**Hand-over note: plasma asher for the sensor line**

I visited a small sensor fab that strips photoresist in an old batch machine. They want a stand-alone plasma asher that also does descum and takes wafers one at a time from a cassette. We expect to sell 20 a year.

- **Wafers:** 150 mm, 0.675 mm thick, in open 25-slot cassettes (pitch 4.76 mm, first slot 14.53 mm up). Some 100 and 125 mm lots; changeover by loose parts only.
- **Result:** 15 wafers an hour with 1 µm of resist, even within 10%. Wafer temperature is settable up to 250 °C. The devices are sensitive to ion damage.
- **Place:** an ISO class 6 bay. At most 800 mm wide, 1250 deep and 1750 high over everything, and 160 kg without the pump. Dust from drives must not fall on wafers.
- **Supplies:** one 30 A single-phase outlet, 190 to 240 V. Air at 5.5 bar and house vacuum, both in 1/4 inch tube. Oxygen and nitrogen on 1/4 inch face seals. Water, 4 L/min, in 3/8 inch tube. A 100 mm exhaust duct. Their pump has a KF40 line.
- **Safety:** opening the loading side stops all wafer handling. Taking off a cover near the plasma stops the RF power.
- **Service:** one technician opens the wafer chamber for cleaning with under 100 N and without undoing any line. People lean on things: allow a 100 N push on doors and covers, open or shut.
- **Cost:** parts and labour under 60,000 dollars.

We have the usual shop of an equipment builder: machining, sheet metal, welding, assembly and test. Outside firms do castings, mouldings, extrusions, forgings, rubber, plating, technical glass and ceramics, and electronics.

# The design

## What the brief amounts to

Fifteen wafers an hour is 240 s each. I budget 60 s for handling, pumping and venting. That leaves 180 s for 1 µm, or 0.33 µm/min, so one chamber is enough. The hard cases are a chuck at 250 °C on one outlet, a 150 mm wafer moved inside an 800 mm cabinet, and devices that must not meet ions.

## Six choices that set the layout

| Question | Taken | Alternative | Why it loses |
|---|---|---|---|
| Robot and reactor | one behind the other | side by side | arm sweep 165 + reach 465 + matching box 234 behind the chuck's middle = 864 mm before any walls |
| Controls | 15 rack units under the deck | above the wafer bay | 1168 + 667 = 1835 mm high |
| Plasma | in a quartz jar above baffles | between plates at the wafer | ions land on the devices |
| Arm | two folding links of 133 mm | turning slide | its 383 mm stroke needs a rail that sweeps past the 175 mm free radius |
| Centring | tapered pocket | optical aligner | one more axis and sensor against the cost aim |
| Covers | aluminium | steel | about 7.9 L of sheet × 5.2 kg/L = 41 kg more, which passes 160 kg |

The cabinet is 1010 mm deep. Robot, stations and reactor stand on one 6 mm deck. The drives that move wafers lie below the blade.

## Reaching 25 slots and one slit

Folded, the arm sweeps 133 + 32 = 165 mm. The wafers in the cassette begin at 250 − 75 = 175 mm. Belts of 2:1 and 1:2 couple elbow and wrist to the shoulder, so one motor drives the blade in a straight line from 87 to 470 mm. The chuck is at 465.

The slots need 24 × 4.76 = 114 mm of lift; the axis has 178. A 0.32 N m servo on a 4 mm screw gives 500 N before losses. Both end stops stand round the screw and meet its nut, so the motor's push in a crash puts no moment on the guides.

The blade is 1.8 mm thick. Between two wafers that leaves (4.76 − 0.675 − 1.8)/2 = 1.1 mm on each side. With a payload of 0.1 kg, alumina bends about 0.3 mm; aluminium would bend five times as far under the same load.

A wafer can sit 1.2 mm off centre in its slot. The pocket's mouth is 153.8 mm across and catches 1.9 mm; its floor leaves 0.4. The further pockets, for 125 and 100 mm wafers, go down in steps of 2.5 mm, so their mouths are 3.2 mm wider than the wafer and catch 1.6 mm; with steps of 0.8 mm they would catch only 0.6. The blade can still go 4 mm under the lowest floor. Pin holes in the chuck take both sizes.

## Holding 250 °C from one outlet

The chuck stands on a zirconia ring, 160/120 mm across and 10 high. At 2 W/m K it leaks up to 2 × 0.0088/0.01 × 225 = 400 W. Alumina, at about 25 W/m K, would leak 5 kW; with the other 1.75 kW that is more than 190 V × 30 A. The heater is 750 W. Water in bores through the base plate carries the leak away and warms by about 1.5 K at 4 L/min.

The hot chuck grows 0.35 mm at its screws. These are long M4 screws in 5 mm holes, pulled by disc springs.

## Atoms down, ions out

Gas enters the jar from the top. Below it lie two quartz plates whose holes never line up. The lower has 100 holes on rings of 4, 12, 20, 28 and 36, so each feeds the same area; that serves the 10%. Two stepper-driven capacitors match the generator. Shield and matching box stay bare, because they carry the RF return.

## A door that must lie flat on its seal

A rigid hinged door pinches its O-ring near the hinge first. Here the plate floats on silicone rings and lies down on the whole cord. The cylinder gives 29 N on a 12 mm lever, or 12 N at the seal's middle. Vacuum on 4640 mm² then adds about 460 N.

## Opening it alone

Lifting the body off would mean undoing lines. Instead it tilts 72° on a side hinge, and cables and hoses have slack to follow. I estimate 19 N m of weight. The strut gives 250 N × 34 mm = 8.5 N m. At the handle, 0.31 m out, about 34 N remains.

On the cabinet door, 100 N at the free edge puts 590 N in the stay that stops it.

Each loading lid has a two-channel switch on a safety relay that cuts the servo drives. Switches on both upper sides and the upper rear panel stop the RF.

## Materials and processes for 20 a year

No mould or die of our own pays at this volume, and the cost aim rules them out.

| Pieces | Material | Process and what it asks |
|---|---|---|
| Frame, facility plate | steel S235, DC01 | sawn or laser cut, welded; vent holes |
| Door, hood, console, panels | aluminium 5052-H32 | laser or punch, fold, powder coat; bend reliefs |
| Deck | aluminium 6061-T6 | laser cut, tapped in a jig |
| Robot structure, stations | mostly 6061-T6 | milled or turned; bearing seats cut in one set-up |
| Elbow and wrist posts | stainless 17-4PH | turned |
| Chamber body, base plate, chuck | 6061-T6 | milled or turned, hard anodised |
| Blade, pins, liner ring | alumina | fired, then ground |
| Chuck ring | zirconia | pressed, seal faces ground |
| Jar, baffles | quartz glass | glass lathe, diamond drilling |
| Pump port, gas manifold, bellows | stainless 316L | turned or milled, welded |
| Shield, matching box, electrodes | 5052-H32, bare | laser, fold, roll |
| Lids | dissipative polycarbonate | routed |
| Tuner couplings, door bearings | PEEK | turned, milled |

Bought: generator, servos, strain wave reducers, ball screw, guides, cylinders, valves, flow controllers, gauge, computer, screen, switchgear and seals.

## Order of assembly

1. Weld and coat the frame; fit floor pan, unions and deck.
2. Build chuck and pin lift into the base plate; mount it, then the chamber, on the deck.
3. Clamp on the pump line through the open lower rear; add the gas panel.
4. Wind the robot's flat cable, lower the robot through the deck, build the arm and fit the stations.
5. Slide in the rack units; fit bulkhead, hood and console.
6. Lay the looms with sides and rear open. Then fit panels, main valve and door.
7. Test earth bonds, leaks and interlocks.

## Check against the brief

- **Size:** met. 716 mm over the louvres, 1120 from latch to main valve, 1575 high, against 800, 1250 and 1750.
- **Mass:** not shown yet. The specified 127 kg would meet the 160 kg, but an estimate piece by piece comes nearer 147 kg. That leaves only 8%, so the first machine must be weighed.
- **Throughput, evenness, descum, ion damage, dust:** to be tested.
- **150 mm wafers:** drawn for, but not proven. The lift has 178 mm for 114 mm of slots. Of the blade's 1.1 mm on each side, bending may take 0.3; the errors of cassette, arm and wafer must be added up against the other 0.8 and, with the bending, against the 0.55 mm by which the blade lifts a wafer off its slot's floor.
- **100 and 125 mm wafers:** missed for now. Chuck and aligner take them, but their cassettes need nest plates that are not designed. One must be drawn for each size, as a loose part, to the outline and foot of the fab's own cassettes, with the wafer's middle again 250 mm from the robot's axis.
- **Outlet:** met. 2500 W/190 V = 13 A, and the wiring reckons with 16 A at the inlet, of 30 A. Generator, servo drives, 24 V supply, temperature controller, safety relay and contactor coil are ordered for 190 to 240 V. Units for 230 V would get 83% of that at 190 V, and a contactor coil is only sure to close from 85%. For the generator this range may cost more.
- **250 °C:** in doubt at 190 V, and to be tested. There the heater gives 510 W against the 400 W leak, but the chuck's top and rim also radiate about 0.035 m² × 0.8 × 3.8 kW/m² = 107 W. A stronger heater must be chosen before release.
- **Supply connections:** met in size: tubes of 6.35 and 9.53 mm, 1/4 inch face seals, KF40 and a 100 mm collar. Nitrogen takes two inlets, one for the process and one for venting, so the fab must bring a second line or we must add a tee.
- **Safety stops:** RF, met in the circuit; function to be tested. Wafer handling, missed in part: an open lid cuts the robot's drives, but not the air to the lift pins and the wafer door. The safety relay must hold these two where they are, not vent them, or the vacuum lifts pins and wafer with about 30 N; that they stay put has to be tested. It takes valves with a closed centre and two coils each, and so more outputs on the main board and more pins than the valve bank's plug has free; this is still to be worked out. The model that follows has neither this hold, nor the nest plates for small cassettes, nor the lids' stays, and all three must be made before release.
- **Opening the chamber:** no line undone, met. The force rests on an estimated weight and is to be tested.
- **100 N push:** missed on an open loading lid, where 100 N at the free edge puts about 30 N m on the stops of two small hinges. Each stop sits some 8 mm from its pin and would take about 2 kN, so each lid must get a stay that bears farther out and leaves the cassette's way in free. What it can bear on is still to be worked out: beside the opening the hood is a strip of 2 mm sheet, too soft for 30 N m. The lids with their stays, the covers and the door are to be tested, above all the hinge screws and stay of the open door.
- **Cost:** not costed; parts and labour must be added up against the 60,000 dollars. Folded covers, the plain centring pocket and one motor for the whole reach serve it.

Weak spots still open:

- The blade's vacuum tube twists 100° each way in a 42 mm liner at the elbow, a shear of 0.8 × 1.75/42 = 3.3%. The arm's height leaves no room for more, so the tube is to be renewed with the belts. A twisting test must show that it lasts as long.
- Before the vacuum takes hold, only 12 N presses 400 mm of door seal. If the pump can't draw the door shut from there, its cylinder needs more than 1.7 bar.

design.py (build123d, millimetres) builds the pieces and their assembly, and ends with product, the parts list, where each made piece names the folder of its shop programs. Its other words: bodies: what moves as one, the first standing still; joins: how the copies of a body hold; joints: a tree, each at 0 in the pose drawn; stops: copies that meet at the end of a range; loops: pins that close a linkage; couples: gears, screws, belts and cables; springs: their two ends; order: each copy with the way it comes from, and how far; show: about six seconds of the product at work; along: threaded on before the wire is fixed; yearly: how many are made in a year; spec: the ratings, loads, sizes and flows of such a product; drives: what moves each axis; tools: tool points with their payload; harnesses: wires and cables with their ends, holds and runs, cut to length. Part 1 of 11:

FILE: design.py
"""Single-wafer plasma asher and descum system: cabinet, wafer robot, downstream reactor, gas, vacuum, RF and controls."""

import math
from dataclasses import dataclass
from functools import cache

from build123d import *


RIGHT, LEFT, BACK, FRONT, UP, DOWN = (1, 0, 0), (-1, 0, 0), (0, 1, 0), (0, -1, 0), (0, 0, 1), (0, 0, -1)
ADD, CUT = Mode.ADD, Mode.SUBTRACT
PITCH = {3: 0.5, 4: 0.7, 5: 0.8, 6: 1, 8: 1.25, 12: 1.75}
CLEAR = {3: 3.4, 4: 4.5, 5: 5.5, 6: 6.6}
CLINCH_HOLE = {3: 4.2, 4: 5.4, 5: 6.4}
SUNK_HEAD = 2.24  # ISO 10642: the head's width in thread diameters
LEAD_IN = 0.5  # the usual chamfer
EDGE_BREAK = 0.3  # sheet is deburred from both faces before it is folded, welded or coated; the break is drawn where hands reach
TIGHT, PRESS, SLIP = 0.008, 0.03, 0.05  # interference at bearings and dowels, and in press fits; play of a spigot
STUD_HOLE = 6  # clears the flange of an M4 weld stud
G8, G8_PITCH, G8_CORE, G8_DEPTH = 9.73, 0.907, 8.8, 7.5  # pipe thread G1/8
G4, G4_PITCH, G4_CORE, G4_DEPTH = 13.16, 1.337, 11.8, 12  # pipe thread G1/4
SEAL_THREAD, SEAL_PITCH, SEAL_BORE, SEAL_DEPTH = 14.29, 1.411, 4.6, 12.7  # face seal 1/4, 9/16-18
BIG_SEAL_THREAD, BIG_SEAL_PITCH, BIG_SEAL_BORE, BIG_SEAL_DEPTH = 22.23, 1.814, 10.2, 14.2  # face seal 1/2, 7/8-14
KF_OD, KF_RECESS, KF_TUBE, KF_BORE, KF_GAP, KF_LEG, KF_STUB = 55, 41.2, 44.45, 40.5, 3.9, 65, 30  # ISO 2861 KF40, on tube of 1 3/4 in
GROOVE = {2.5: (3.4, 1.9), 3: (4, 2.3), 3.5: (4.7, 2.7)}  # O-ring cord: width and depth of its face groove
N_THREAD, N_PITCH, JACK_L = 15.88, 1.058, 20  # N connector, 5/8-24
WAFER_D, WAFER_T, WAFER_FLAT = 150, 0.675, 57.5  # SEMI M1


# ---------------------------------------------------------------- Patterns
# A place has its origin on a face and its z axis out of that face; a screw stands there with its head on the face.

def spot(x, y, z, way=UP, turn=0):
    tilt = {UP: (0, 0, 0), DOWN: (180, 0, 0), RIGHT: (0, 90, 0), LEFT: (0, -90, 0), FRONT: (90, 0, 0), BACK: (-90, 0, 0)}
    return Location((x, y, z), tilt[way]) * Rot(0, 0, turn)


def pair(half, middle=0):
    return (middle - half, middle + half)


def grid(xs, ys, zs, way=UP, turn=0):
    xs, ys, zs = (v if isinstance(v, (tuple, list)) else [v] for v in (xs, ys, zs))
    return [spot(x, y, z, way, turn) for x in xs for y in ys for z in zs]


def lined(xs, ys, zs, way, along):
    """A grid of places whose x axes lie along one line."""
    return [Plane(place.position, along, way).location for place in grid(xs, ys, zs)]


def both_sides(x, ys, zs):
    return grid(-x, ys, zs, LEFT) + grid(x, ys, zs, RIGHT)


def swung(x, y, degrees):
    return polar(math.hypot(x, y), math.degrees(math.atan2(y, x)) + degrees)


def circle(across, count, z, way=UP, start=0):
    return [spot(*polar(across / 2, start + 360 * k / count), z, way) for k in range(count)]


def radial(across, count, z, start=0):
    return [Rot(0, 0, start + 360 * k / count) * spot(across / 2, 0, z, RIGHT) for k in range(count)]


def sunk(places, depth):
    return [place * Pos(0, 0, -depth) for place in places]


def behind(places, depth):
    """The same axes, looking out of the far face of a wall of that depth."""
    return [place * spot(0, 0, -depth, DOWN) for place in places]


def within(frames, places):
    return [frame * place for frame in (frames if isinstance(frames, list) else [frames]) for place in places]


def in_groove(face, cord):
    """The middle of an O-ring that lies on the floor of its groove in that face."""
    return face * Pos(0, 0, cord / 2 - GROOVE[cord][1])


ORIGIN, FLIPPED = Location(), spot(0, 0, 0, DOWN)

# ---------------------------------------------------------------- Cabinet sizes
# Origin: on the floor, under the middle of the door's face.

WIDTH, DEPTH, HEIGHT = 699, 1010, 1575
HALF = WIDTH / 2
SKIRT_Z, DECK_Z, HOOD_Z = 72, 850, 1168
CONSOLE_Y, CONSOLE_LEAN = 434, 4.2
ROOF_Y = CONSOLE_Y + (HEIGHT - HOOD_Z) * math.tan(math.radians(CONSOLE_LEAN))
SHEET, THIN, SKIN_T, DECK_T = 2, 1.5, 1, 6  # every bend has an inside radius of one thickness
INNER, CORNER_GAP = HALF - THIN, 0.4

TUBE, POST_WALL, RAIL_WALL, TUBE_R = 25, 2, 1.5, 3  # the rear posts are tapped, and have the thicker wall
FRAME_X, FRAME_Y, FRAME_Z = HALF - SKIN_T, (34, DEPTH - THIN), (74, DECK_Z - DECK_T)
POST_X = FRAME_X - TUBE / 2
POST_Y = (FRAME_Y[0] + TUBE / 2, FRAME_Y[1] - TUBE / 2)
RAIL_Z = (FRAME_Z[0] + TUBE / 2, FRAME_Z[1] - TUBE / 2)
CROSS_Y = (POST_Y[0], 510, POST_Y[1])
POST_LENGTH = FRAME_Z[1] - FRAME_Z[0]
SIDE_RAIL_LENGTH = FRAME_Y[1] - FRAME_Y[0] - 2 * TUBE
CROSS_RAIL_LENGTH = 2 * (FRAME_X - TUBE)
POST_HANGER, RAIL_VENT, VENT_D = spot(0, -TUBE / 2, POST_LENGTH - 40, FRONT), spot(0, TUBE / 2, SIDE_RAIL_LENGTH / 4, BACK), 6
FOOT_PLATE, FOOT_PLATE_T, FOOT_INSET, FOOT_BASE = 50, 10, 13, 45
FOOT_X = FRAME_X - TUBE - FOOT_PLATE / 2
FOOT_Y = (FRAME_Y[0] + TUBE + FOOT_INSET, FRAME_Y[1] - TUBE - FOOT_PLATE + FOOT_INSET)
RAIL_BOLT_X, RAIL_SLEEVE_HOLE = pair(185), 10.2
RAIL_BOLTS = grid(-TUBE / 2, 0, [CROSS_RAIL_LENGTH / 2 + x for x in RAIL_BOLT_X], LEFT)
DECK_BOLTS = grid(RAIL_BOLT_X, CROSS_Y, DECK_Z)
PAN_Z = FRAME_Z[0] + TUBE + SHEET
PAN_BOLTS = grid(RAIL_BOLT_X, CROSS_Y[1:], PAN_Z)

DOOR_X, DOOR_TOP, DOOR_DEPTH = 347, 840, 18
WINDOW_W, WINDOW_Z, WINDOW_R = 496, (122, 446), 12
PIVOT_X, PIVOT_Y, PIVOT_Z = -DOOR_X + 10, 10, (150, 750)
HINGE_ARM_T, DOOR_LUG_T, DOOR_LUG_BORE, DOOR_SWING = 6, 6, 6.2, 105
STAY_REACH, STAY_L, STAY_W, STAY_Z, STAY_WASHER, TRACK_W = 200, 330, 12, 823, 1.6, 16  # the stay takes a push on the open door
TRACK_Y = FRAME_Y[0] - TRACK_W / 2
STAY_LUG = spot(PIVOT_X + STAY_REACH, PIVOT_Y, STAY_Z)
STAY = STAY_LUG * spot(0, 0, DOOR_LUG_T + STAY_WASHER, UP, math.degrees(math.asin((TRACK_Y - PIVOT_Y) / STAY_L)))
STAY_PIVOTS = grid((0, STAY_L), 0, 0, DOWN)  # in the door's lug, in the track
BUFFERS = grid(305, FRAME_Y[0] + TUBE, PIVOT_Z, FRONT)
LATCH_X, LATCH_Z, LATCH_CUT, LATCH_TRAVEL = 230, 695, (17, 77), 8
LATCH = spot(LATCH_X, 0, LATCH_Z, FRONT)

SKIN_Y = DOOR_DEPTH + 1
ACCESS_Y, ACCESS_Z, ACCESS_W, ACCESS_H, ACCESS_LAP = 519, 490, 762, 594, 22
ACCESS_AT = [Pos(side * HALF, ACCESS_Y, ACCESS_Z) * Rot(0, 0, side * 90) * spot(0, 0, 0, FRONT) for side in (-1, 1)]
ACCESS_SCREWS = grid((-342, 0, 342), pair(286), THIN) + grid(pair(370), pair(141), THIN)
LOUVRE_L, LOUVRE_W, LOUVRE_H = 90, 20, 7
LOUVRES = grid([128 * k for k in range(-2, 3)], [118 + 52 * k for k in range(3)], THIN)
PULL_AT, PULL_CUT = (0, -92), (142, 28)
SOCKET_Z, ROUND_SOCKET_Y, FLAT_SOCKET_Y = 811, (194, 237), (277, 305)
ROUND_SOCKET_D, FLAT_SOCKET_CUT = 11, (15, 8)
EARTH_SCREW = [spot(HALF, 921, 572, RIGHT)]
DECK_EARTHS = [spot(305, 965, FRAME_Z[1], DOWN, 90), spot(190, 790, FRAME_Z[1], DOWN, 180)]  # from the frame, to the base plate

HOOD_BACK, LIP = 582, 22
CORNER_POST_Y, CORNER_POST_TOP, CORNER_FOOT_Y = 880, 1526, (950, 1000)
HOOD_SIDE_SCREWS = both_sides(HALF, (67, 462), 1147)
ROOF_SIDE_SCREWS = both_sides(HALF, 510, 1541)
POST_SIDE_SCREWS = both_sides(HALF, 900, 1000) + both_sides(HALF, 930, 859)
SIDE_SCREWS = HOOD_SIDE_SCREWS + ROOF_SIDE_SCREWS + POST_SIDE_SCREWS
SIDE_FOOT_Y, SIDE_PEGS, SIDE_PEG_HOLE, SIDE_LIFT = (LIP + 2, CORNER_POST_Y - 2), grid(pair(INNER - 12), (70, 380), DECK_Z), 7.6, 5
HOOD_FOOT_SCREWS = grid((-260, 0, 260), 14, DECK_Z + SHEET)
POST_FOOT_SCREWS = grid(pair(INNER - 14), (960, 990), DECK_Z + SHEET)
CONSOLE_FOOT_SCREWS = grid((-300, 110, 300), CONSOLE_Y + 62, HOOD_Z + SHEET)
REAR_ROOF_SCREWS = grid(pair(160), DEPTH, HEIGHT - 14, BACK)
REAR_POST_SCREWS = grid(pair(INNER - 14), DEPTH, (920, 1210, 1500), BACK)
REAR_FRAME_Z = (130, 480)
# All supplies enter through a steel plate that is welded into the frame, set back over a rail of its own. The cover under it carries nothing
FACILITY_Y, FACILITY_Z = DEPTH - 12, (530, FRAME_Z[1] - TUBE)
FACILITY_IN, FACILITY_NOTCH = FACILITY_Y - THIN, (26, 16)
FRAME_EARTH = spot(-295, FACILITY_Y, 785, BACK)
REAR_FRAME_SCREWS = grid(pair(POST_X), DEPTH, REAR_FRAME_Z, BACK)
REAR_POST_THREADS = grid(0, TUBE / 2, [z - FRAME_Z[0] for z in REAR_FRAME_Z], BACK)
BULKHEAD_Y, BULKHEAD_SLOT, BULKHEAD_SLOT_Z = 558, (190, 64), 972
BULKHEAD_FOOT_SCREWS = grid((-260, -100, 170), BULKHEAD_Y + 13, DECK_Z + THIN)
BULKHEAD_TOP_SCREWS = grid((-260, 0, 260), BULKHEAD_Y + 13, HOOD_Z)

LID_T, LID_W, LID_L, LID_Y, LID_HINGE_X, LID_SWING = 5, 294, 378, 226, 300, 100
LID_OPENING, LID_OPENING_X = (274, 356), 157
LID_AT = [Pos(side * LID_HINGE_X, LID_Y, HOOD_Z) * Rot(0, 0, 90 + side * 90) for side in (-1, 1)]
LID_HINGES = grid(0, pair(80), LID_T)
LEAVES = within(LID_AT, LID_HINGES)
HINGE_LEAF_T, HINGE_BARREL = 5, 11
FIXED_LEAF_SCREWS, MOVING_LEAF_SCREWS = (grid(x, pair(12.5), HINGE_LEAF_T) for x in pair(12.5))
LID_KNOB, LID_MAGNET, MAGNET_SEAT = spot(255, 0, LID_T), spot(289, 70, 0, DOWN), (6.1, 3)
LID_HOLES, HINGE_PAD_HOLES = (sunk(within(LID_HINGES, screws), HINGE_LEAF_T) for screws in (MOVING_LEAF_SCREWS, FIXED_LEAF_SCREWS))
LID_SWITCHES = grid(0, pair(LID_MAGNET.position.Y, LID_Y), HOOD_Z - SHEET, DOWN, 180)  # one a lid, out of reach of the other's magnet
LID_SWITCH_SCREWS = grid(0, pair(28), -SHEET, DOWN)
COVER_SWITCHES, COVER_MAGNETS = grid(pair(INNER - 22), BULKHEAD_Y + THIN, 1100, BACK), behind(both_sides(INNER, BULKHEAD_Y + 8, 1100), 0)
COVER_SWITCH_SCREWS = within(COVER_SWITCHES, sunk(LID_SWITCH_SCREWS, SHEET - THIN))
REAR_SWITCH = spot(-270, DEPTH - 24, DECK_Z, UP, -90)
REAR_MAGNET, REAR_SWITCH_SCREWS = spot(REAR_SWITCH.position.X, DEPTH - THIN, DECK_Z + 8, FRONT), behind(within(REAR_SWITCH, LID_SWITCH_SCREWS), 2 * SHEET)

CONSOLE = Location((0, CONSOLE_Y, HOOD_Z), (90 - CONSOLE_LEAN, 0, 0))  # x across the console's face, y up it, z out of it
SCREEN_AT, SCREEN_OPENING, SCREEN_CASE, SCREEN_GLASS = CONSOLE * Pos(-105, 226), (326, 245), (352, 272, 36), (312, 234)
SCREEN_POD, SCREEN_POD_Y = (200, 100, 22), 0  # on the back of the case, with its sockets facing down
SCREEN_CLAMPS = [SCREEN_AT * Rot(0, 0, 90 * k) * spot(SCREEN_CASE[k % 2] / 2, 0, -SHEET, DOWN) for k in range(4)]
SCREEN_BAR_T, SCREEN_BAR_L, SCREEN_CLAMP_SCREWS = 8, 130, grid(13, pair(50), SHEET)
SCREEN_BAR_TAIL = 18  # on the right-hand bar it carries the console's earth lug
CONSOLE_EARTH = spot(13, -(SCREEN_BAR_L + SCREEN_BAR_TAIL) / 2, SCREEN_BAR_T)
BUTTON_X = 190
STOP_AT, STOP_HOLE, STOP_TRAVEL = CONSOLE * Pos(BUTTON_X, 321), 22.3, 5
BUTTONS, BUTTON_HOLE, BUTTON_TRAVEL = within(CONSOLE, grid(BUTTON_X, (248, 202), 0)), 16.2, 3

# ---------------------------------------------------------------- Cable way sizes
# A way is the x, y or z along which looms run side by side, each in its lane. Mains rise on the left mast, signals on the right.
# A tie's place lies on the face that carries the bundle, with its x along the bundle.

GROMMET_HOLE, SMALL_GROMMET_HOLE = 32, 14
DUCT_W, DUCT_H, DUCT_SLOT, DUCT_PITCH, DUCT_L = 30, 40, 10, 20, 300
DUCT_SLOTS = range((DUCT_PITCH - DUCT_L) // 2 + DUCT_SLOT, DUCT_L // 2 - DUCT_SLOT, DUCT_PITCH)
DUCT_SCREWS = grid(pair(DUCT_L / 2 - 30), 0, THIN)
TRUNK_D, CORD_D, LOOP_D, HOSE_CLIP_D, CLIP_POST, CLIP_POST_STUD = 16, 14, 10, 6.5, 40, 6
TIE_SLOT, TIE_SPAN, TIE_BASE, TIE_BASE_H = (7, 3), 9, 19, 4  # for cable ties up to 4.8 wide
MAST_W, MAST_SET, MAST_H, MAST_FOOT, MAST_LIP = 72, 16, FRAME_Z[1] - TUBE - PAN_Z, 27, 10
MAST_X, MAST_LANES, MAST_LEVELS = RAIL_BOLT_X[1] + MAST_SET, [CROSS_Y[1] + 20 * k for k in (-1, 0, 1)], (190, 290, 390, 540, 690)
HANGER_W, HANGER_L, HANGER_FOOT, HANGER_LANES, HANGER_SCREWS = 40, 116, 22, (800, 780, 760, 740), grid(pair(11), 13, THIN)
STILE_Y = FRAME_Y[0] + TUBE + THIN
LEFT_WAY, CORD_WAY, GRIP_WAY, VALVE_WAY, RIGHT_WAY = -190, -100, 30, 61, 262
FRONT_WAY, CROSS_WAY, CONSOLE_WAY, MIDDLE_WAY, REAR_WAY, COAX_WAY = 105, 455, 545, 602, 922, 959
SIGNAL_RISER, DRIVE_WAY, ROBOT_WAY, COVER_WAY, LID_WAY = -235, 338, 443, 1030, 1110


def clip_eye(bore):
    return Pos(bore / 2 + 6, 0, bore / 2 + THIN)


def clips(bore, turn, places):
    """The feet of clips whose eyes stand over these places."""
    return within(places, [Rot(0, 0, turn) * Pos(-clip_eye(bore).position.X, 0)])


MASTS = [spot(side * MAST_X, CROSS_Y[1], PAN_Z, UP, 90 * side) for side in (-1, 1)]
MAST_TIES = lined([y - CROSS_Y[1] for y in MAST_LANES], 0, [z - PAN_Z for z in MAST_LEVELS], FRONT, UP)
HANGERS = {"front": lined(140, FRONT_WAY, FRAME_Z[1], DOWN, RIGHT),
           "right": lined(RIGHT_WAY, (170, 380, 544, 860), FRAME_Z[1], DOWN, BACK),
           "middle": lined((150, -110), MIDDLE_WAY, FRAME_Z[1], DOWN, RIGHT),
           "rear": lined((180, 50, -70), REAR_WAY, FRAME_Z[1], DOWN, RIGHT),
           "left": lined(LEFT_WAY, (690, 850), FRAME_Z[1], DOWN, BACK)}
HANGERS_AT, HANGER_TIES = sum(HANGERS.values(), []), lined(0, 0, [FRAME_Z[1] - z for z in HANGER_LANES], FRONT, RIGHT)
STILE_TIES = lined(RIGHT_WAY, STILE_Y, (170, 630, 710), BACK, UP)
PAN_TIES = {"cross": lined((170, 10, -150), CROSS_WAY, PAN_Z, UP, RIGHT),
            "valves": lined(VALVE_WAY, (530, 690, 810), PAN_Z, UP, BACK),
            "vacuum": lined(GRIP_WAY, (740, 810), PAN_Z, UP, BACK),
            "blade": lined((-140, -30), MAST_LANES[0], PAN_Z, UP, RIGHT),
            "cord": lined(-185, 880, PAN_Z, UP, RIGHT)}
BULKHEAD_TIES = {"control": lined(SIGNAL_RISER - 10, BULKHEAD_Y + THIN, (965, 1060), BACK, UP),
                 "console": lined(SIGNAL_RISER + 10, BULKHEAD_Y + THIN, (965, 1060), BACK, UP),
                 "covers": lined((-290, -140, 20, 180, 295), BULKHEAD_Y + THIN, COVER_WAY, BACK, RIGHT),
                 "lids": lined((-150, -50), BULKHEAD_Y + THIN, LID_WAY, BACK, RIGHT)}
BULKHEAD_POSTS = clips(HOSE_CLIP_D, 180, grid(LEFT_WAY, BULKHEAD_Y + THIN, (930, 1080), BACK)) + clips(HOSE_CLIP_D, 0,
                                                                                                       [spot(190, BULKHEAD_Y + THIN, 1120, BACK, -35)])
BULKHEAD_GROMMET = spot(0, BULKHEAD_Y, 1148, FRONT)
HOOD_CLIPS = clips(HOSE_CLIP_D, 90, grid((-90, 150), CONSOLE_WAY, HOOD_Z))
CORD_CLIPS = clips(CORD_D, 180, grid(CORD_WAY, (640, 770), PAN_Z))
RISER_CLIPS = clips(TRUNK_D, 180, grid(RIGHT_WAY, FACILITY_IN, (620, 720), FRONT))
STILE_DUCT, FLOOR_DUCT = spot(RIGHT_WAY, STILE_Y, 340, BACK, 90), spot(RIGHT_WAY, 265, PAN_Z, UP, 90)
STILE_SCREWS = within(STILE_DUCT, DUCT_SCREWS)
FLOOR_WAY_SCREWS = within(FLOOR_DUCT, DUCT_SCREWS) + sunk(CORD_CLIPS, -THIN)

# ---------------------------------------------------------------- Rack and control sizes

RACK_W, RACK_U, RACK_T, RACK_HOLE_X = 482.6, 44.45, 3, pair(232.5)  # EIA-310 19 inch rack
RACK_Y, RACK_Z = FRAME_Y[0] + TUBE - RACK_T, 122
RACK_OPENING, RACK_OPENING_Z = 452, (124, 787)
GENERATOR_AT, POWER_AT, CONTROL_AT = (spot(0, RACK_Y, RACK_Z + units * RACK_U, FRONT) for units in (2, 5.5, 11))
GENERATOR_RACK_SCREWS = grid(RACK_HOLE_X, pair(50.8), 0)
POWER_RACK_SCREWS = grid(RACK_HOLE_X, pair(RACK_U), 0)
CONTROL_RACK_SCREWS = grid(RACK_HOLE_X, pair(139.7), 0)
RACK_SCREWS = within(POWER_AT, POWER_RACK_SCREWS) + within(GENERATOR_AT, GENERATOR_RACK_SCREWS) + within(CONTROL_AT, CONTROL_RACK_SCREWS)
HANDLE_X, HANDLE_D, HANDLE_REACH, HANDLE_R, HANDLE_THREAD = pair(220), 10, 31, 15, 9
LONG_HANDLE, SHORT_HANDLE, SWITCH_Y = 108, 76, 7
LONG_HANDLE_SCREWS = grid(HANDLE_X, pair(LONG_HANDLE / 2), -RACK_T, DOWN)
SHORT_HANDLE_SCREWS = grid(HANDLE_X, pair(SHORT_HANDLE / 2, SWITCH_Y), -RACK_T, DOWN)

GENERATOR_W, GENERATOR_H, GENERATOR_L = 173, 131, 380
GENERATOR_JACK = spot(-50, 30, -GENERATOR_L, DOWN)
ANGLE_FACE_SCREWS, TRAY_FACE_SCREWS = grid(pair(85), 75.5, 0), grid(pair(95), -75.5, 0)
GENERATOR_TOP_SCREWS = grid(pair(60), GENERATOR_H / 2 + THIN, -22, BACK)
GENERATOR_FOOT_SCREWS = grid(pair(60), -GENERATOR_H / 2 - THIN, (-40, -300), FRONT)
REST_Y, REST_Z = 405, RACK_Z + 2 * RACK_U - GENERATOR_H / 2 - THIN
REST_SCREWS = grid(pair(125), REST_Y + 13, PAN_Z + THIN)

BREAKERS, BREAKER_FACE = grid([-152 + 58.7 * k for k in range(4)], SWITCH_Y, 0), (39, 37)
BREAKER_SCREWS = grid(pair(8), pair(26.5), 0)
LAMP_AT, LAMP_CUT = (-155, 51), (28, 17)
THERMO_AT, THERMO_CUT = (129, 8), (92, 45)  # IEC 61554 96 x 48
THERMO = POWER_AT * Pos(*THERMO_AT)
CHASSIS_X, CHASSIS_Y, CHASSIS_BACK = 212, pair(62), -275
CHASSIS_STUDS = grid(pair(CHASSIS_X - 13), pair(35), -RACK_T, DOWN)
CHASSIS_LID_SCREWS = both_sides(CHASSIS_X + THIN, CHASSIS_Y[1] - 10, (-50, -230))
CHASSIS_FLOOR = POWER_AT * spot(0, CHASSIS_Y[0] + THIN, 0, BACK)  # x across, y to the rear, z up
DIN_AT, SUPPLY_AT, RELAY_AT = Pos(-105, 159), spot(112, 217, 0, UP, 180), Pos(78, 132)
DIN_SCREWS, SUPPLY_SCREWS, RELAY_SCREWS = grid(pair(90), 0, 1), grid(pair(86), 0, 1), grid(pair(23.8), 0, 3)
TERMINAL_L, BLOCK_W, BLOCK_H, FUSE_W = 47.7, 24, 24, 8.2
DIN_FACE = CHASSIS_FLOOR * DIN_AT * Pos(0, 0, 7.5)
CHASSIS_FLOOR_SCREWS = within(DIN_AT, DIN_SCREWS) + within(SUPPLY_AT, SUPPLY_SCREWS) + within(RELAY_AT, RELAY_SCREWS)
INLET_AT, INLET_H, INLET_CUT, INLET_SCREWS = spot(CORD_WAY, 18, CHASSIS_BACK, DOWN), 29, (60, 35), grid(pair(41.5), pair(16), -THIN, DOWN)  # size 10 B
CHASSIS_EARTH = spot(-166, 48, CHASSIS_BACK + THIN)
BOX_WAYS = {"front": 148, "cross": 6, "rear": 288}  # of the loom on the box's floor: y, x, y
CHASSIS_TIES = (lined((-68, 55), BOX_WAYS["front"], CHASSIS_FLOOR.position.Z, UP, RIGHT) + lined(BOX_WAYS["cross"], 220, CHASSIS_FLOOR.position.Z, UP, BACK)
                + lined((-65, -145), BOX_WAYS["rear"], CHASSIS_FLOOR.position.Z, UP, RIGHT) + lined(60, RACK_Y - CHASSIS_BACK - THIN, 400, FRONT, RIGHT))

BOARD_T, BOARD_R, BOARD_EDGE, BOARD_HOLE, BOARD_SPAN, STANDOFF = 1.6, 3, 5, 3.2, 100, 10
BOARDS = {"main": ((200, 140), (-110, 75)), "robot": ((160, 100), (110, 95)), "distribution": ((200, 100), (-110, -85))}  # size, place
MATCH_BOARD = (80, 70)
SOCKETS = {  # the middle of each connector on its board
    "main": {"supply": (-82, -61), "valves": (-60, -62), "throttle": (-38, -62), "lids": (-25, -62), "covers": (-14, -62), "water": (12, -62),
             "door": (25, -62), "pins": (40, -62), "robot": (56, -62), "match": (72, -62), "generator": (92, -44), "gauge": (92, -20),
             "oxygen": (92, 18), "nitrogen": (92, 38), "computer": (-82, 33), "vacuum": (54, 62), "atmosphere": (70, 62)},
    "robot": {"supply": (-71, -28), "link": (-73, 28), "lift": (-56, -42), "turn": (-30, -42), "brake": (-11, -42), "reach": (18, -42),
              "homes": (41, -42), "vacuum": (60, -42)},
    "distribution": {"supply": (-80, 38),
                     **{name: (x, 38) for name, x in zip(("main", "robot", "match", "computer", "screen", "fan"), (-56, -36, -16, 18, 44, 70))}},
    "match": {"supply": (-24, -28), "load": (-16, 29), "tune": (16, 29)},
}
JACK_POSTS = within(Pos(*SOCKETS["main"]["computer"]), grid(0, pair(23.55), BOARD_T))  # D-sub 25
CONTROL_GROMMETS = [spot(128, -15, 0), spot(170, -60, 0), spot(10, 154, 0)]  # duct, robot board, instruments
DUCT_AT, CONTROL_TIES = Pos(-60, -15), [spot(8, 74, 0, UP, 90), spot(114, 29, 0), *grid((-190, -105), 161, 0)]


def board_holes(size):
    """Round the board's edge, no further apart than the span."""
    xs, ys = ((-half, 0, half) if 2 * half > BOARD_SPAN else pair(half) for half in (side / 2 - BOARD_EDGE for side in size))
    return [spot(x, y, BOARD_T) for x in xs for y in ys if x or y]


BOARD_AT = {name: Pos(*place, STANDOFF - RACK_T) for name, (size, place) in BOARDS.items()}
BOARD_SCREWS = [BOARD_AT[name] * hole for name, (size, place) in BOARDS.items() for hole in board_holes(size)]

EAR = 2  # thickness of the fixing ears of the units on the floor pan
COMPUTER_AT, COMPUTER_SCREWS = Pos(185, 700, PAN_Z), grid(pair(108), pair(70), EAR)
DRIVES_AT, DRIVE_SCREWS = grid(-210, (570, 630, 690), PAN_Z), grid(pair(79), 0, EAR)
VALVE_BANK_AT, VALVE_BANK_SCREWS = Pos(200, 870, PAN_Z), grid(pair(98), pair(20), EAR)
VALVE_STATIONS = ("supply", "main valve", "pins", "gauge valve", "wafer door", "oxygen", "nitrogen", "vent")
VALVE_PORTS = {name: grid(17 * k - 78, (-28, -14) if name in ("pins", "wafer door") else -28, 62) for k, name in enumerate(VALVE_STATIONS)}
GRIP_VALVE_AT, GRIP_VALVE_SCREWS, GRIP_PORT, GRIP_SENSOR_L = Pos(GRIP_WAY, 640, PAN_Z), grid(pair(16), 0, EAR), spot(0, -35, 14, FRONT), 38
PAN_SCREWS = (within(COMPUTER_AT, COMPUTER_SCREWS) + within(DRIVES_AT, DRIVE_SCREWS) + within(VALVE_BANK_AT, VALVE_BANK_SCREWS)
              + within(GRIP_VALVE_AT, GRIP_VALVE_SCREWS))

AIR_UNIONS = [spot(x, FACILITY_Y, z, BACK) for x, z in ((200, 690), (200, 565), (130, 790))]  # air, blade vacuum, main valve
AIR_TUBE, AIR_THREAD, PILOT_TUBE, FITTING_L, ELBOW_MOUTH = 6.35, 14, 4, 16, spot(18, 0, 9, RIGHT)
UNION_PORT, NIPPLE = spot(0, 0, -24, DOWN), (-27, -16)  # ISO 7-1 taper threads R1/8 and R1/4, set with PTFE tape
WATER_UNIONS, WATER_TUBE, WATER_THREAD = grid((140, -90), FACILITY_Y, 590, BACK), 9.53, 20  # in, out
TRAY_AT, TRAY, TRAY_WALL, TRAY_BACK = Pos(25, FACILITY_IN, 540), (290, 172, 20), 4, 15  # under every water joint
TRAY_SCREWS, TRAY_DRAIN = grid(pair(110), THIN, 13, BACK), spot(0, 0, 8, BACK)
GLAND_AT, GLAND_THREAD = spot(-270, FACILITY_Y, 575, BACK), 25
PLUG_AT, PLUG_GRIP = spot(20, DEPTH + 80, 24, RIGHT), (48, 75)
FAN_AT, FAN_WIRE = spot(-210, FACILITY_Y, 690, BACK), 1.6
FAN, FAN_T, FAN_HUB, FAN_SCREWS = 120, 25, 42, grid(pair(52.5), pair(52.5), 0)
COIL_FAN, COIL_FAN_T, COIL_FAN_HUB, COIL_FAN_SCREWS = 60, 15, 26, [spot(side * 25, side * 25, 0) for side in (-1, 1)]
GRILLE_SLOT, GRILLE_PITCH = 6, 9
EXHAUST_AT, EXHAUST_D, EXHAUST_SCREWS = spot(0, DEPTH, 1400, BACK), 100, circle(118, 4, 1, start=45)

# ---------------------------------------------------------------- Robot sizes
# Origin: on the deck, in the column's axis. Heights hold with the lift at its lowest.

AXIS_X, ROBOT_Y = 25, 280
ROBOT = Pos(AXIS_X, ROBOT_Y, DECK_Z)
LIFT_TRAVEL, LIFT_POSE, LINK, FOLD, BLADE_REACH = 178, 54, 133, 120, 220
TURN_RANGE, REACH_RANGE = (-90, 250), (0, 100)  # the arm's full stroke ends 5 past the chuck's middle, with the wrist short of the open door
FLANGE_D, FLANGE_T, FLANGE_EDGE, CAN_D, ROBOT_HOLE = 240, 10, 1, 196, 208
WIPER_D, WIPER_H = 108, 4
SPINE_Y, SPINE_T, SPINE_W, SPINE_L, FLOOR_T, GUARD_GAP = 62, 12, 120, 335, 10, CLIP_POST
FLANGE_SINK_D, FLANGE_SINK = 11, 3.5  # counterbores: at the lowest lift the blade's vacuum tube passes over these screws
ROBOT_SCREWS = circle(224, 6, FLANGE_T)
TIE_X, TIE_Y, TIE_D, SPINE_SCREW_X = pair(55), -55, 16, (-48, 0, 48)
ROBOT_TOP_SCREWS = grid(SPINE_SCREW_X, SPINE_Y + SPINE_T / 2, FLANGE_T) + grid(TIE_X, TIE_Y, FLANGE_T)
ROBOT_FLOOR_SCREWS, END_THREAD = behind(ROBOT_TOP_SCREWS, FLANGE_T), 12
SPINE_THREADS = sunk(ROBOT_TOP_SCREWS[:3], FLANGE_T) + behind(ROBOT_TOP_SCREWS[:3], FLANGE_T + SPINE_L)
SPINE_LAND, SPINE_WINDOWS = 1.5, {spot(0, SPINE_Y, -100, FRONT): 120, spot(0, SPINE_Y, -215, FRONT): 70}  # place: height
ROBOT_FLOOR = ROBOT * Pos(0, 0, -SPINE_L - FLOOR_T)
CAN_Z, CAN_SEAM, CAN_SCREWS = (-GUARD_GAP - THIN, SPINE_L + FLOOR_T - 1), 1, radial(CAN_D + 2 * THIN, 4, FLOOR_T / 2, start=45)
GUARD_POSTS = circle(160, 3, 0, DOWN, start=20)[:2] + [spot(30, -35, 0, DOWN)]
SCREW_AT, SCREW_LEAD, SCREW_LENGTH, LIFT_MOTOR_AT = (-72, 0), 4, 323, (0, -72)
# The carriage's cables stand between two clips in a rolling loop of radius 47.
SPINE_CLIPS, LOOP_L = grid(SPINE_W / 2, SPINE_Y + SPINE_T / 2, (-285, -200), RIGHT, -90), 285
LOOP_PLATE_T, LOOP_PLATE = 3, [(-40, 12), (10, 12), (10, 0), (-18, -34), (-40, -34)]  # y, z
LOOP_PLATE_SCREWS, CARRIAGE_CLIP = grid(SPINE_W / 2 + LOOP_PLATE_T, (-26, 2), 6, RIGHT), spot(SPINE_W / 2 + LOOP_PLATE_T, -26, -25, RIGHT, -90)
CABLE_NOTCHES, FLOOR_NOTCH_W, GUARD_NOTCH_W = [spot(72, 47, 0), spot(50, -70, 0, UP, -90), spot(0, 86, 0, UP, 90)], 14, 24  # loop, lift servo, lift's home
GUARD_TIES, PLATFORM_WAY, PLATFORM_WAY_D = [spot(-65, 25, 0, DOWN, 40), spot(5, -25, 0, DOWN, 40)], spot(39, -39, 0), 9
TOP_BEARING, RIM_THREAD = spot(*SCREW_AT, 0, DOWN), 8
SUPPORT_SCREWS, NUT_SCREWS = circle(42, 4, 10, start=45), circle(32, 4, -10, DOWN, start=45)
SERVO_SCREWS, SERVO_PLATE_T = circle(46, 4, -5, DOWN, start=45), 5
SERVO_PLATE_SCREWS = grid(pair(31), 0, SERVO_PLATE_T)
GUIDE_X, GUIDE_L, GUIDE_Z, GUIDE_H = pair(42), 280, -175, 16
GUIDE_SCREWS, GUIDE_BLOCK_SCREWS = grid(0, [40 * k for k in range(-3, 4)], 5.5), grid(pair(12.5), pair(12.5), GUIDE_H)
PLATFORM_Z, PLATFORM_T, SADDLE_T, SADDLE_H = -248, 12, 8, 60
# Both end stops stand round the ball screw and meet the nut itself, so that the guides get no moment. A buffer gives about 1 under the peak of 1200 N.
NUT_Z, STOP_D, STOP_BORE, STOP_FOOT_T, STOP_BUFFER_T = (-10, 30), 22, 14, 4, 5
STOP_FACES = [spot(*SCREW_AT, PLATFORM_Z + NUT_Z[0]), spot(*SCREW_AT, PLATFORM_Z + NUT_Z[1] + LIFT_TRAVEL, DOWN)]
STOP_FEET = [spot(*SCREW_AT, SUPPORT_SCREWS[0].position.Z - SPINE_L), TOP_BEARING]
LOWER_STOP_L, UPPER_STOP_L = (abs(face.position.Z - foot.position.Z) - STOP_BUFFER_T for face, foot in zip(STOP_FACES, STOP_FEET))
LOWER_STOP_SCREWS, UPPER_STOP_SCREWS = sunk(SUPPORT_SCREWS, SUPPORT_SCREWS[0].position.Z - STOP_FOOT_T), grid(0, pair(15.5), STOP_FOOT_T)
SADDLE_SCREWS = grid((-50, -33, 33, 50), SPINE_Y - GUIDE_H - SADDLE_T / 2, PLATFORM_T)
CUP_D, CUP_L, CUP_FLANGE, CUP_T = 74, 50, 93, 6
REDUCER_RATIO, REDUCER_OUT, REDUCER_IN = 100, 19, -32.5
CUP_SCREWS, REDUCER_SCREWS, OUTPUT_CIRCLE, INPUT_SCREWS = circle(85, 4, 0, start=45), circle(64, 8, 7), 34, circle(20.5, 3, -6, DOWN, start=60)
INPUT_PILOT = (13.99, 2)  # in the reducer's bore of 14 H7
INPUT_HUB_D, INPUT_HUB_T, HUB_SET_SCREW, KEYWAY = 27, 6, radial(24, 1, -3, start=120), (3, 5.4)  # DIN 6885: width, height from the axis
KEY_HOLE, KEY_HOLE_D = radial(CUP_D, 1, REDUCER_IN - INPUT_HUB_T / 2, start=120), 5
COLUMN_D, COLUMN_WALL, COLUMN_L, COLUMN_BASE_T, CAP_H, CAP_BOSS = 100, 3, 199, 12, 36, 8
PLUG_D, COLUMN_LIP, CAP_ROOF = COLUMN_D - 2 * COLUMN_WALL - 0.2, 1.5, 6
# The reach servo's cores, its encoder's, the home switch's and the vacuum tube are bonded side by side to a flat cable 20 wide, which crosses the turn axis.
# It stands on edge like a clock spring, in a room 22.5 high that is coated with PTFE all round, and a cable tie through two holes holds each end.
RIBBON_L, RIBBON_WIND, RIBBON_R = 722, 3 * 360 + 67.5, (43, 28.3)  # as drawn; the radii of its first and last turns
COLUMN_HUB_D, COLUMN_HUB_H, LEAD_ROOF_T, SERVO_WELL = 50, 26, 3, 58
LEAD_TRAY_D, LEAD_ROOM_D, LEAD_COLLAR_D, LEAD_GATE, REDUCER_NECK = 97, 92, 72, 8, 54
LEAD_RIM_D, LEAD_RIM_T, TURN_HOME_R = 115, 6, 53.5
LEAD_TRAY_Z = (11, 16, REDUCER_OUT + 0.5, REDUCER_OUT + COLUMN_HUB_H - LEAD_ROOF_T - 1)  # collar, underside, floor, rim
LEAD_TRAY_SCREW = radial(LEAD_COLLAR_D, 1, sum(LEAD_TRAY_Z[:2]) / 2, start=-90)
COLUMN_WAY = spot(*polar(31.5, 95), COLUMN_BASE_T)  # the ribbon's inner end rises here
RIBBON_Z, RIBBON_TIE_D = 29, 3
TRAY_TIE = spot(LEAD_ROOM_D / 2, 0, RIBBON_Z, LEFT, 90)
HUB_TIE = Rot(0, 0, RIBBON_WIND) * spot(COLUMN_HUB_D / 2, 0, RIBBON_Z - REDUCER_OUT - COLUMN_HUB_H, RIGHT, 90)
TRAY_TIE_HOLES, HUB_TIE_HOLES = behind(within(TRAY_TIE, grid(0, pair(4), 0)), (LEAD_TRAY_D - LEAD_ROOM_D) / 2), within(HUB_TIE, grid(0, pair(4), 0))
COLUMN_Z = PLATFORM_Z + PLATFORM_T + CUP_T + REDUCER_OUT + COLUMN_HUB_H
CAP_Z = COLUMN_Z + COLUMN_L - CAP_H
BASE_RIM_SCREWS, CAP_RIM_SCREWS = radial(COLUMN_D, 4, 7), radial(COLUMN_D, 4, 18)
ARM_Z, LINK_H, LINK_FLOOR, LINK_WALL, ARM_COVER_T = 16, 20, 5, 8, 4
UPPER_ARM_R, FOREARM_R = (40, 27), (23, 32)  # a belt of 2.4 passes between the wall and the far pulley's flange, in a gap of 3 or more
SHOULDER_D, SHOULDER_FLANGE_T, SHOULDER_CIRCLE = 26, 5, 18
BELT_PITCH, BELT_BACK, PULLEY_H, PULLEY_Z, TEETH_Z, ARM_BELT_W, LIFT_BELT_W = 3, 0.8, 10, LINK_FLOOR + 1, (1.6, 9), 6, 9  # HTD 3M
SHOULDER_TEETH, ELBOW_TEETH, FOREARM_TEETH, WRIST_TEETH, LIFT_TEETH = 60, 30, 20, 40, 24
SHOULDER_PULLEY_SCREWS = circle(40, 4, PULLEY_H)
HUB_D, HUB_H, HUB_CIRCLE, POST_FOOT, POST_FLANGE, WRIST_T = 30, 20, 23, 10, (26, 4), 8
PIVOT_BORE, PIVOT_OD, PIVOT_W = 8, 16, 5  # bearing 688
POST_FLANGE_SCREWS, POST_FLAT_L = circle(19, 4, LINK_FLOOR, start=45), 6
POST_FLAT = spot(0, PIVOT_BORE / 2 - 0.4, 2 * PULLEY_Z + HUB_H + PULLEY_H / 2, BACK)
FOREARM_SET_SCREW = Rot(0, 0, 2 * FOLD) * spot(0, 0, PULLEY_H / 2, BACK)
ROLLER_Z, ROLLER_THROW, ECCENTRIC_H, ECCENTRIC_FLATS, ECCENTRIC_BORE = PULLEY_Z + (PULLEY_H - PIVOT_W) / 2 - LINK_FLOOR, 1.3, 11.5, 10, 3.2
UPPER_ROLLER, FOREARM_ROLLER, ECCENTRIC_SCREW = Pos(LINK / 2, -11.6, LINK_FLOOR), Pos(LINK / 2, -8.2, LINK_FLOOR), spot(ROLLER_THROW, 0, ECCENTRIC_H)
OUTPUT_SCREWS, SHOULDER_SCREWS, HUB_SCREWS = circle(OUTPUT_CIRCLE, 8, 0), circle(SHOULDER_CIRCLE, 4, 0, start=45), circle(HUB_CIRCLE, 4, 0, start=45)
SHOULDER_SPIGOT, ARM_DOWEL, ARM_DOWEL_SEAT = (34, 2), 3, 8  # the spigot: across, high
SHOULDER_DOWELS, WALL_DOWELS = grid(0, pair(SHOULDER_CIRCLE / 2), 0), grid(0, pair(UPPER_ARM_R[0] - LINK_WALL / 2), 0)

HATCH, HATCH_D = UPPER_ROLLER * Pos(ROLLER_THROW, 0, ARM_COVER_T - LINK_FLOOR), 20  # in the cover, over the tensioner's screw
BLADE_T, BLADE_ROOT, BLADE_W, BLADE_TIP_W, BLADE_CLAMP_T = 1.8, (18, 48), 44, 30, 3
BLADE_SCREWS, BLADE_PORT = grid((25, 41), pair(14), 0), 33
BLADE_SEAL_AT, BLADE_SEAL_SEAT = spot(BLADE_PORT, 0, WRIST_T), (5.2, 0.75)
WRIST_PLUG, WRIST_PLUG_THREAD = spot(BLADE_ROOT[1], 0, WRIST_T / 2, RIGHT), 5
# The blade's vacuum tube is soft polyurethane, 1.6 x 0.8. Its bends in the arm stand still, with a radius of 3.5 over the elbow. Only the straights
# in the posts' liners twist, from the middle of the stroke: 100 degrees each way at the elbow, which is 3.4% of shear.
TUBE_D, TUBE_WAY, TUBE_SLOT, TUBE_HOLE, POST_BORE, WRIST_HOLLOW = 1.6, 2.5, 3, 3.3, 2.5, (14, 3.5)
POST_MOUTH, TUBE_RAMP = (6, 4.5), 18  # the counterbore in which a bend begins; the slot in a link's floor
TUBE_TAPE = (LINK / 2, 5, LINK_FLOOR + TUBE_D / 2)  # polyimide tape holds it on the floor here, below the belt and beside the roller
ELBOW_BUSH_L, WRIST_BUSH_L, BUSH_SQUEEZE, COVER_GROOVE = 42, 24, 0.1, 80
COVER_BUSHES = grid((13, COVER_GROOVE - 8), 0, LINK_H + TUBE_WAY - (TUBE_HOLE + BUSH_SQUEEZE) / 2, RIGHT)  # they keep it off the forearm's belt
WRIST_PORT, WRIST_PORT_THREAD, WRIST_PASSAGE, WRIST_LOOP = spot(13, 0, WRIST_T), 2.5, 37, 24
TUBE_RISER, LEAD_RISER = (spot(*polar(41, turn), 0, UP, turn) for turn in pair(4, 22.5))
TUBE_INLET, TUBE_DROP = radial(SHOULDER_D, 1, 9.5, start=225)[0], LINK - 30
TUBE_RELIEF, LINK_STEP = spot(*polar(38.5, 22.5), 0, DOWN), PULLEY_Z + HUB_H
CARRIAGE = ROBOT * Pos(0, 0, LIFT_POSE)
PLATFORM = CARRIAGE * Pos(0, 0, PLATFORM_Z)
COLUMN, CAP = CARRIAGE * Pos(0, 0, COLUMN_Z), CARRIAGE * Pos(0, 0, CAP_Z)
COLUMN_FOOT = COLUMN * Pos(0, 0, -COLUMN_HUB_H)
REDUCERS = [COLUMN_FOOT * Pos(0, 0, -REDUCER_OUT), CAP]  # turn, reach
SHOULDER, SUN = CAP * spot(0, 0, REDUCER_OUT, UP, 90 + FOLD), CAP * Pos(0, 0, CAP_H + CAP_BOSS)
UPPER_ARM = CARRIAGE * Pos(0, 0, ARM_Z) * Rot(0, 0, 90 + FOLD)
FOREARM = UPPER_ARM * Pos(LINK, 0, LINK_STEP) * Rot(0, 0, -2 * FOLD)
WRIST = FOREARM * Pos(LINK, 0, LINK_STEP) * Rot(0, 0, FOLD)
BLADE = WRIST * Pos(0, 0, WRIST_T)
HUBS = [FOREARM * Pos(0, 0, -HUB_H), WRIST * Pos(0, 0, -HUB_H)]  # elbow, wrist
ROLLERS = [UPPER_ARM * UPPER_ROLLER, FOREARM * FOREARM_ROLLER]
LIFT_MOTOR = ROBOT_FLOOR * spot(*LIFT_MOTOR_AT, 0, DOWN)
LIFT_SPAN, LIFT_HUB = math.dist(SCREW_AT, LIFT_MOTOR_AT), 7.5
LIFT_BELT = ROBOT_FLOOR * spot(*SCREW_AT, -14 - LIFT_HUB, DOWN, 45)
LIFT_PULLEYS, PULLEY_SET_SCREW = within(LIFT_BELT, grid((0, LIFT_SPAN), 0, 0)), spot(-8, 0, -LIFT_HUB / 2, LEFT)  # screw, motor
SCREW_FOOT, SUPPORT = ROBOT * spot(*SCREW_AT, -SCREW_LENGTH, UP, -45), ROBOT_FLOOR * Pos(*SCREW_AT, FLOOR_T)
GUIDES = grid(GUIDE_X, SPINE_Y, GUIDE_Z, FRONT)
GUIDE_BLOCKS = grid(GUIDE_X, SPINE_Y, -SADDLE_H / 2, FRONT)
# Each axis finds its home by a Hall switch and a magnet: the lift at its lowest, the turn at its right-hand end, the arm folded.
HOME_THREAD, HOME_PITCH, HOME_L, HOME_GAP, HOME_MAGNET = 5, 0.5, 22, 1.5, (3, 2)
HOME_WAY_D, LEAD_NOTCH_W = 8, 4  # a switch passes the hole behind it with its lead on
HOME_EDGE, REACH_HOME_R = 3, 31  # a switch trips at that edge, before the magnet's middle has reached it
LIFT_HOME, LIFT_MAGNET = spot(0, SPINE_Y - SPINE_LAND, PLATFORM_Z - 52, FRONT), spot(0, SPINE_Y - GUIDE_H, -52, BACK)
LIFT_HOME_WAY = behind([LIFT_HOME], SPINE_LAND + SPINE_T)
TURN_HOME, TURN_MAGNET = spot(-TURN_HOME_R, 0, 0, UP, 90), Rot(0, 0, -TURN_RANGE[0]) * spot(-TURN_HOME_R, 0, -LEAD_ROOF_T, DOWN)
REACH_HOME, REACH_MAGNET = Rot(0, 0, 90 + FOLD) * spot(REACH_HOME_R, 0, CAP_H - CAP_ROOF, DOWN, 90), spot(REACH_HOME_R, 0, 0, DOWN)
HOMES = [ROBOT * LIFT_HOME, REDUCERS[0] * TURN_HOME * spot(0, 0, LEAD_TRAY_Z[3] - LEAD_RIM_T, DOWN), CAP * REACH_HOME]
HOME_MAGNETS = [PLATFORM * LIFT_MAGNET, COLUMN * TURN_MAGNET, UPPER_ARM * REACH_MAGNET]
HOME_SWITCHES = behind([Pos(0, 0, -LIFT_POSE) * HOME_MAGNETS[0], COLUMN * Rot(0, 0, TURN_RANGE[0]) * TURN_MAGNET, HOME_MAGNETS[2]], -HOME_GAP)


def link_screws(radii):
    """Six screws in the wall of an arm link, on top of its cover."""
    near, far = (r - 4.5 for r in radii)
    along = [(LINK * share, side * (near + (far - near) * share)) for share in (0.25, 0.75) for side in (-1, 1)]
    return [spot(x, y, LINK_H + ARM_COVER_T) for x, y in [(-near, 0), (LINK + far, 0), *along]]


# ---------------------------------------------------------------- Station sizes
# Origin: on top of the posts, in the wafer's axis; x points away from the robot.

STAND_D, STAND_H, STATION_REACH, CASSETTE_TURN, ALIGNER_TURN = 20, 60, 250, 120, 240
CASSETTE_AT, ALIGNER_AT = (ROBOT * Rot(0, 0, 90 + turn) * Pos(STATION_REACH, 0, STAND_H) for turn in (CASSETTE_TURN, ALIGNER_TURN))
STATION_STANDS, STATION_GRIP = circle(90, 3, 0), 5
CASSETTE_PLATE, CASSETTE_PLATE_T, CASSETTE_SEAT, NEST_LEAD_IN = (136, 180), 20, 12, 4
H_BAR, H_BAR_H, NEST_KEY = (13, 19), 3, (22, 60, 2.5)  # the key lies before the cassette's H-bar; back to front, the bar stands on it and rocks
CASSETTE = CASSETTE_AT * Pos(0, 0, CASSETTE_SEAT)
SLOTS, SLOT_PITCH, FIRST_SLOT, SLOT_W, CASSETTE_H = 25, 4.76, 14.53, 1.8, 143  # SEMI E1, 150 mm
CASSETTE_X, CASSETTE_W, SLOT_R, LOADED_SLOTS = (-55, 66), 166, 76.2, (0,)
ALIGNER_D, ALIGNER_T, ALIGNER_NECK, ALIGNER_SLOT = 160, 30, (112, 12), (36, 14)
ALIGNER_POCKETS = [(d + 0.8, 3 + 2.5 * k) for k, d in enumerate((150, 125, 100))]  # across, deep; each taper catches a wafer 1.6 off centre

# ---------------------------------------------------------------- Reactor sizes
# Origin: on top of the base plate, in the wafer's axis.

CHAMBER_REACH, BASE_W, BASE_L, BASE_T, BASE_BORE = 465, 340, 290, 25, 118
REACTOR = ROBOT * Pos(0, CHAMBER_REACH, STAND_H + BASE_T)
BASE_STANDS, BASE_EARTH = grid(pair(150), pair(130), -BASE_T), spot(85, 40, -BASE_T, DOWN, 90)
DECK_CUT, DECK_CUT_Y = (260, 196), 35
WATER_X, WATER_Y = 115, -115
WATER_BORES, WATER_DEPTHS = (11, 11, 10.5), (BASE_L / 2 - WATER_Y + 7, BASE_L / 2 - WATER_Y + 7, BASE_W / 2 + WATER_X)
WATER_PLUGS = grid(pair(WATER_X), BASE_L / 2, -BASE_T / 2, BACK) + [spot(BASE_W / 2, WATER_Y, -BASE_T / 2, RIGHT)]
WATER_PORTS = grid(pair(WATER_X), 105, -BASE_T, DOWN)
PUMP_SLOT, PUMP_SLOT_DEPTH, PORT_R = (36, 14), 12, 89
PUMP_PORT, GAUGE_PORT = spot(0, 100, -BASE_T, DOWN), spot(-PORT_R, 0, -BASE_T, DOWN)
PORT, GAUGE_FOOT = REACTOR * PUMP_PORT, REACTOR * GAUGE_PORT
SWITCH_PORTS, SWITCH_PORT_BORE, PRESSURE_SWITCH_L = [spot(*polar(PORT_R, a), -BASE_T, DOWN) for a in pair(65, 270)], 6, 56  # vacuum, atmosphere
PORT_FLANGE_D, PORT_FLANGE_T, PORT_SEAL, PORT_TUBE, SPOOL_TUBE = 76, 8, 49, 75, 43
PORT_SCREWS = circle(64, 4, PORT_FLANGE_T, start=45)
CHUCK_D, CHUCK_T, CHUCK_Z, CHUCK_RING_BORE, CHUCK_SEAL = 160, 30, 10, 120, 148
CHUCK_SCREWS = circle(131, 4, -BASE_T, DOWN, start=45)
CHUCK_SCREW_HOLE = 5  # long screws in wide holes bend by the 0.35 that the hot chuck grows
# Each stack of disc springs, 37.4 long when free, pulls with 1.2 kN, and with 1.3 kN when the hot ring has dished by 0.3.
CHUCK_SPRING, CHUCK_EARTH = (12, 4.2, 34), spot(0, 44, -SHEET, DOWN)
LOCATOR_HOLES = [hole for across in (154.4, 133.4, 108) for hole in circle(across, 4, CHUCK_T, start=45)]  # round wafers of 150, 125 and 100
LOCATOR_SEAT, LOCATOR_L = 5, 7
HEATER_D, HEATER_W = 106, 8
HEATER_ENDS = [spot(*polar(HEATER_D / 2, a), 0, DOWN) for a in pair(9, 270)]
HEATER_SCREWS = circle(88, 4, -SHEET, DOWN, start=45)
THERMOCOUPLE_AT, THERMOSTAT_AT = spot(44, 0, 0, DOWN), spot(-44, 0, 0, DOWN)
HEATER_BLOCK, HEATER_BLOCK_SCREW = spot(AXIS_X, 662, FRAME_Z[1], DOWN), spot(0, 0, 3)
HEATER_POLES = grid((-8, 8, 20), 10, 8, BACK)
PIN_D, PIN_L, PIN_RISE, PIN_STROKE, PINS = 3, 20, 4.8, 10, circle(44, 3, 0, start=90)
PIN_Z = CHUCK_T + PIN_RISE - PIN_STROKE - PIN_L
CARRIER_D, CARRIER_T, CARRIER_Z, PIN_SEAL = 50, 6, 3, 58
CARRIER_POCKET, LIFT_SPIGOT, PIN_HOLE = 52, 2, 4.5  # spigot and countersunk screws centre the lift; the pins never touch their holes
LIFT_FLANGE_D, LIFT_FLANGE_T, LIFT_POST_L, LIFT_POST_FLATS, CYLINDER_PLATE_T = 78, 6, 56, 7, 5
LIFT_FLANGE_SCREWS, LIFT_POSTS = circle(69, 3, -LIFT_FLANGE_T, DOWN, start=30), circle(69, 3, 0, DOWN, start=90)
BELLOWS_OD, BELLOWS_ID, BELLOWS_L, BELLOWS_FREE = 26, 13, 30, 34  # it is squeezed over its whole stroke
STEM_CAP_T, STEM_STUD, POST_STUD, INSULATOR_L = 5, 9, 5.5, 20
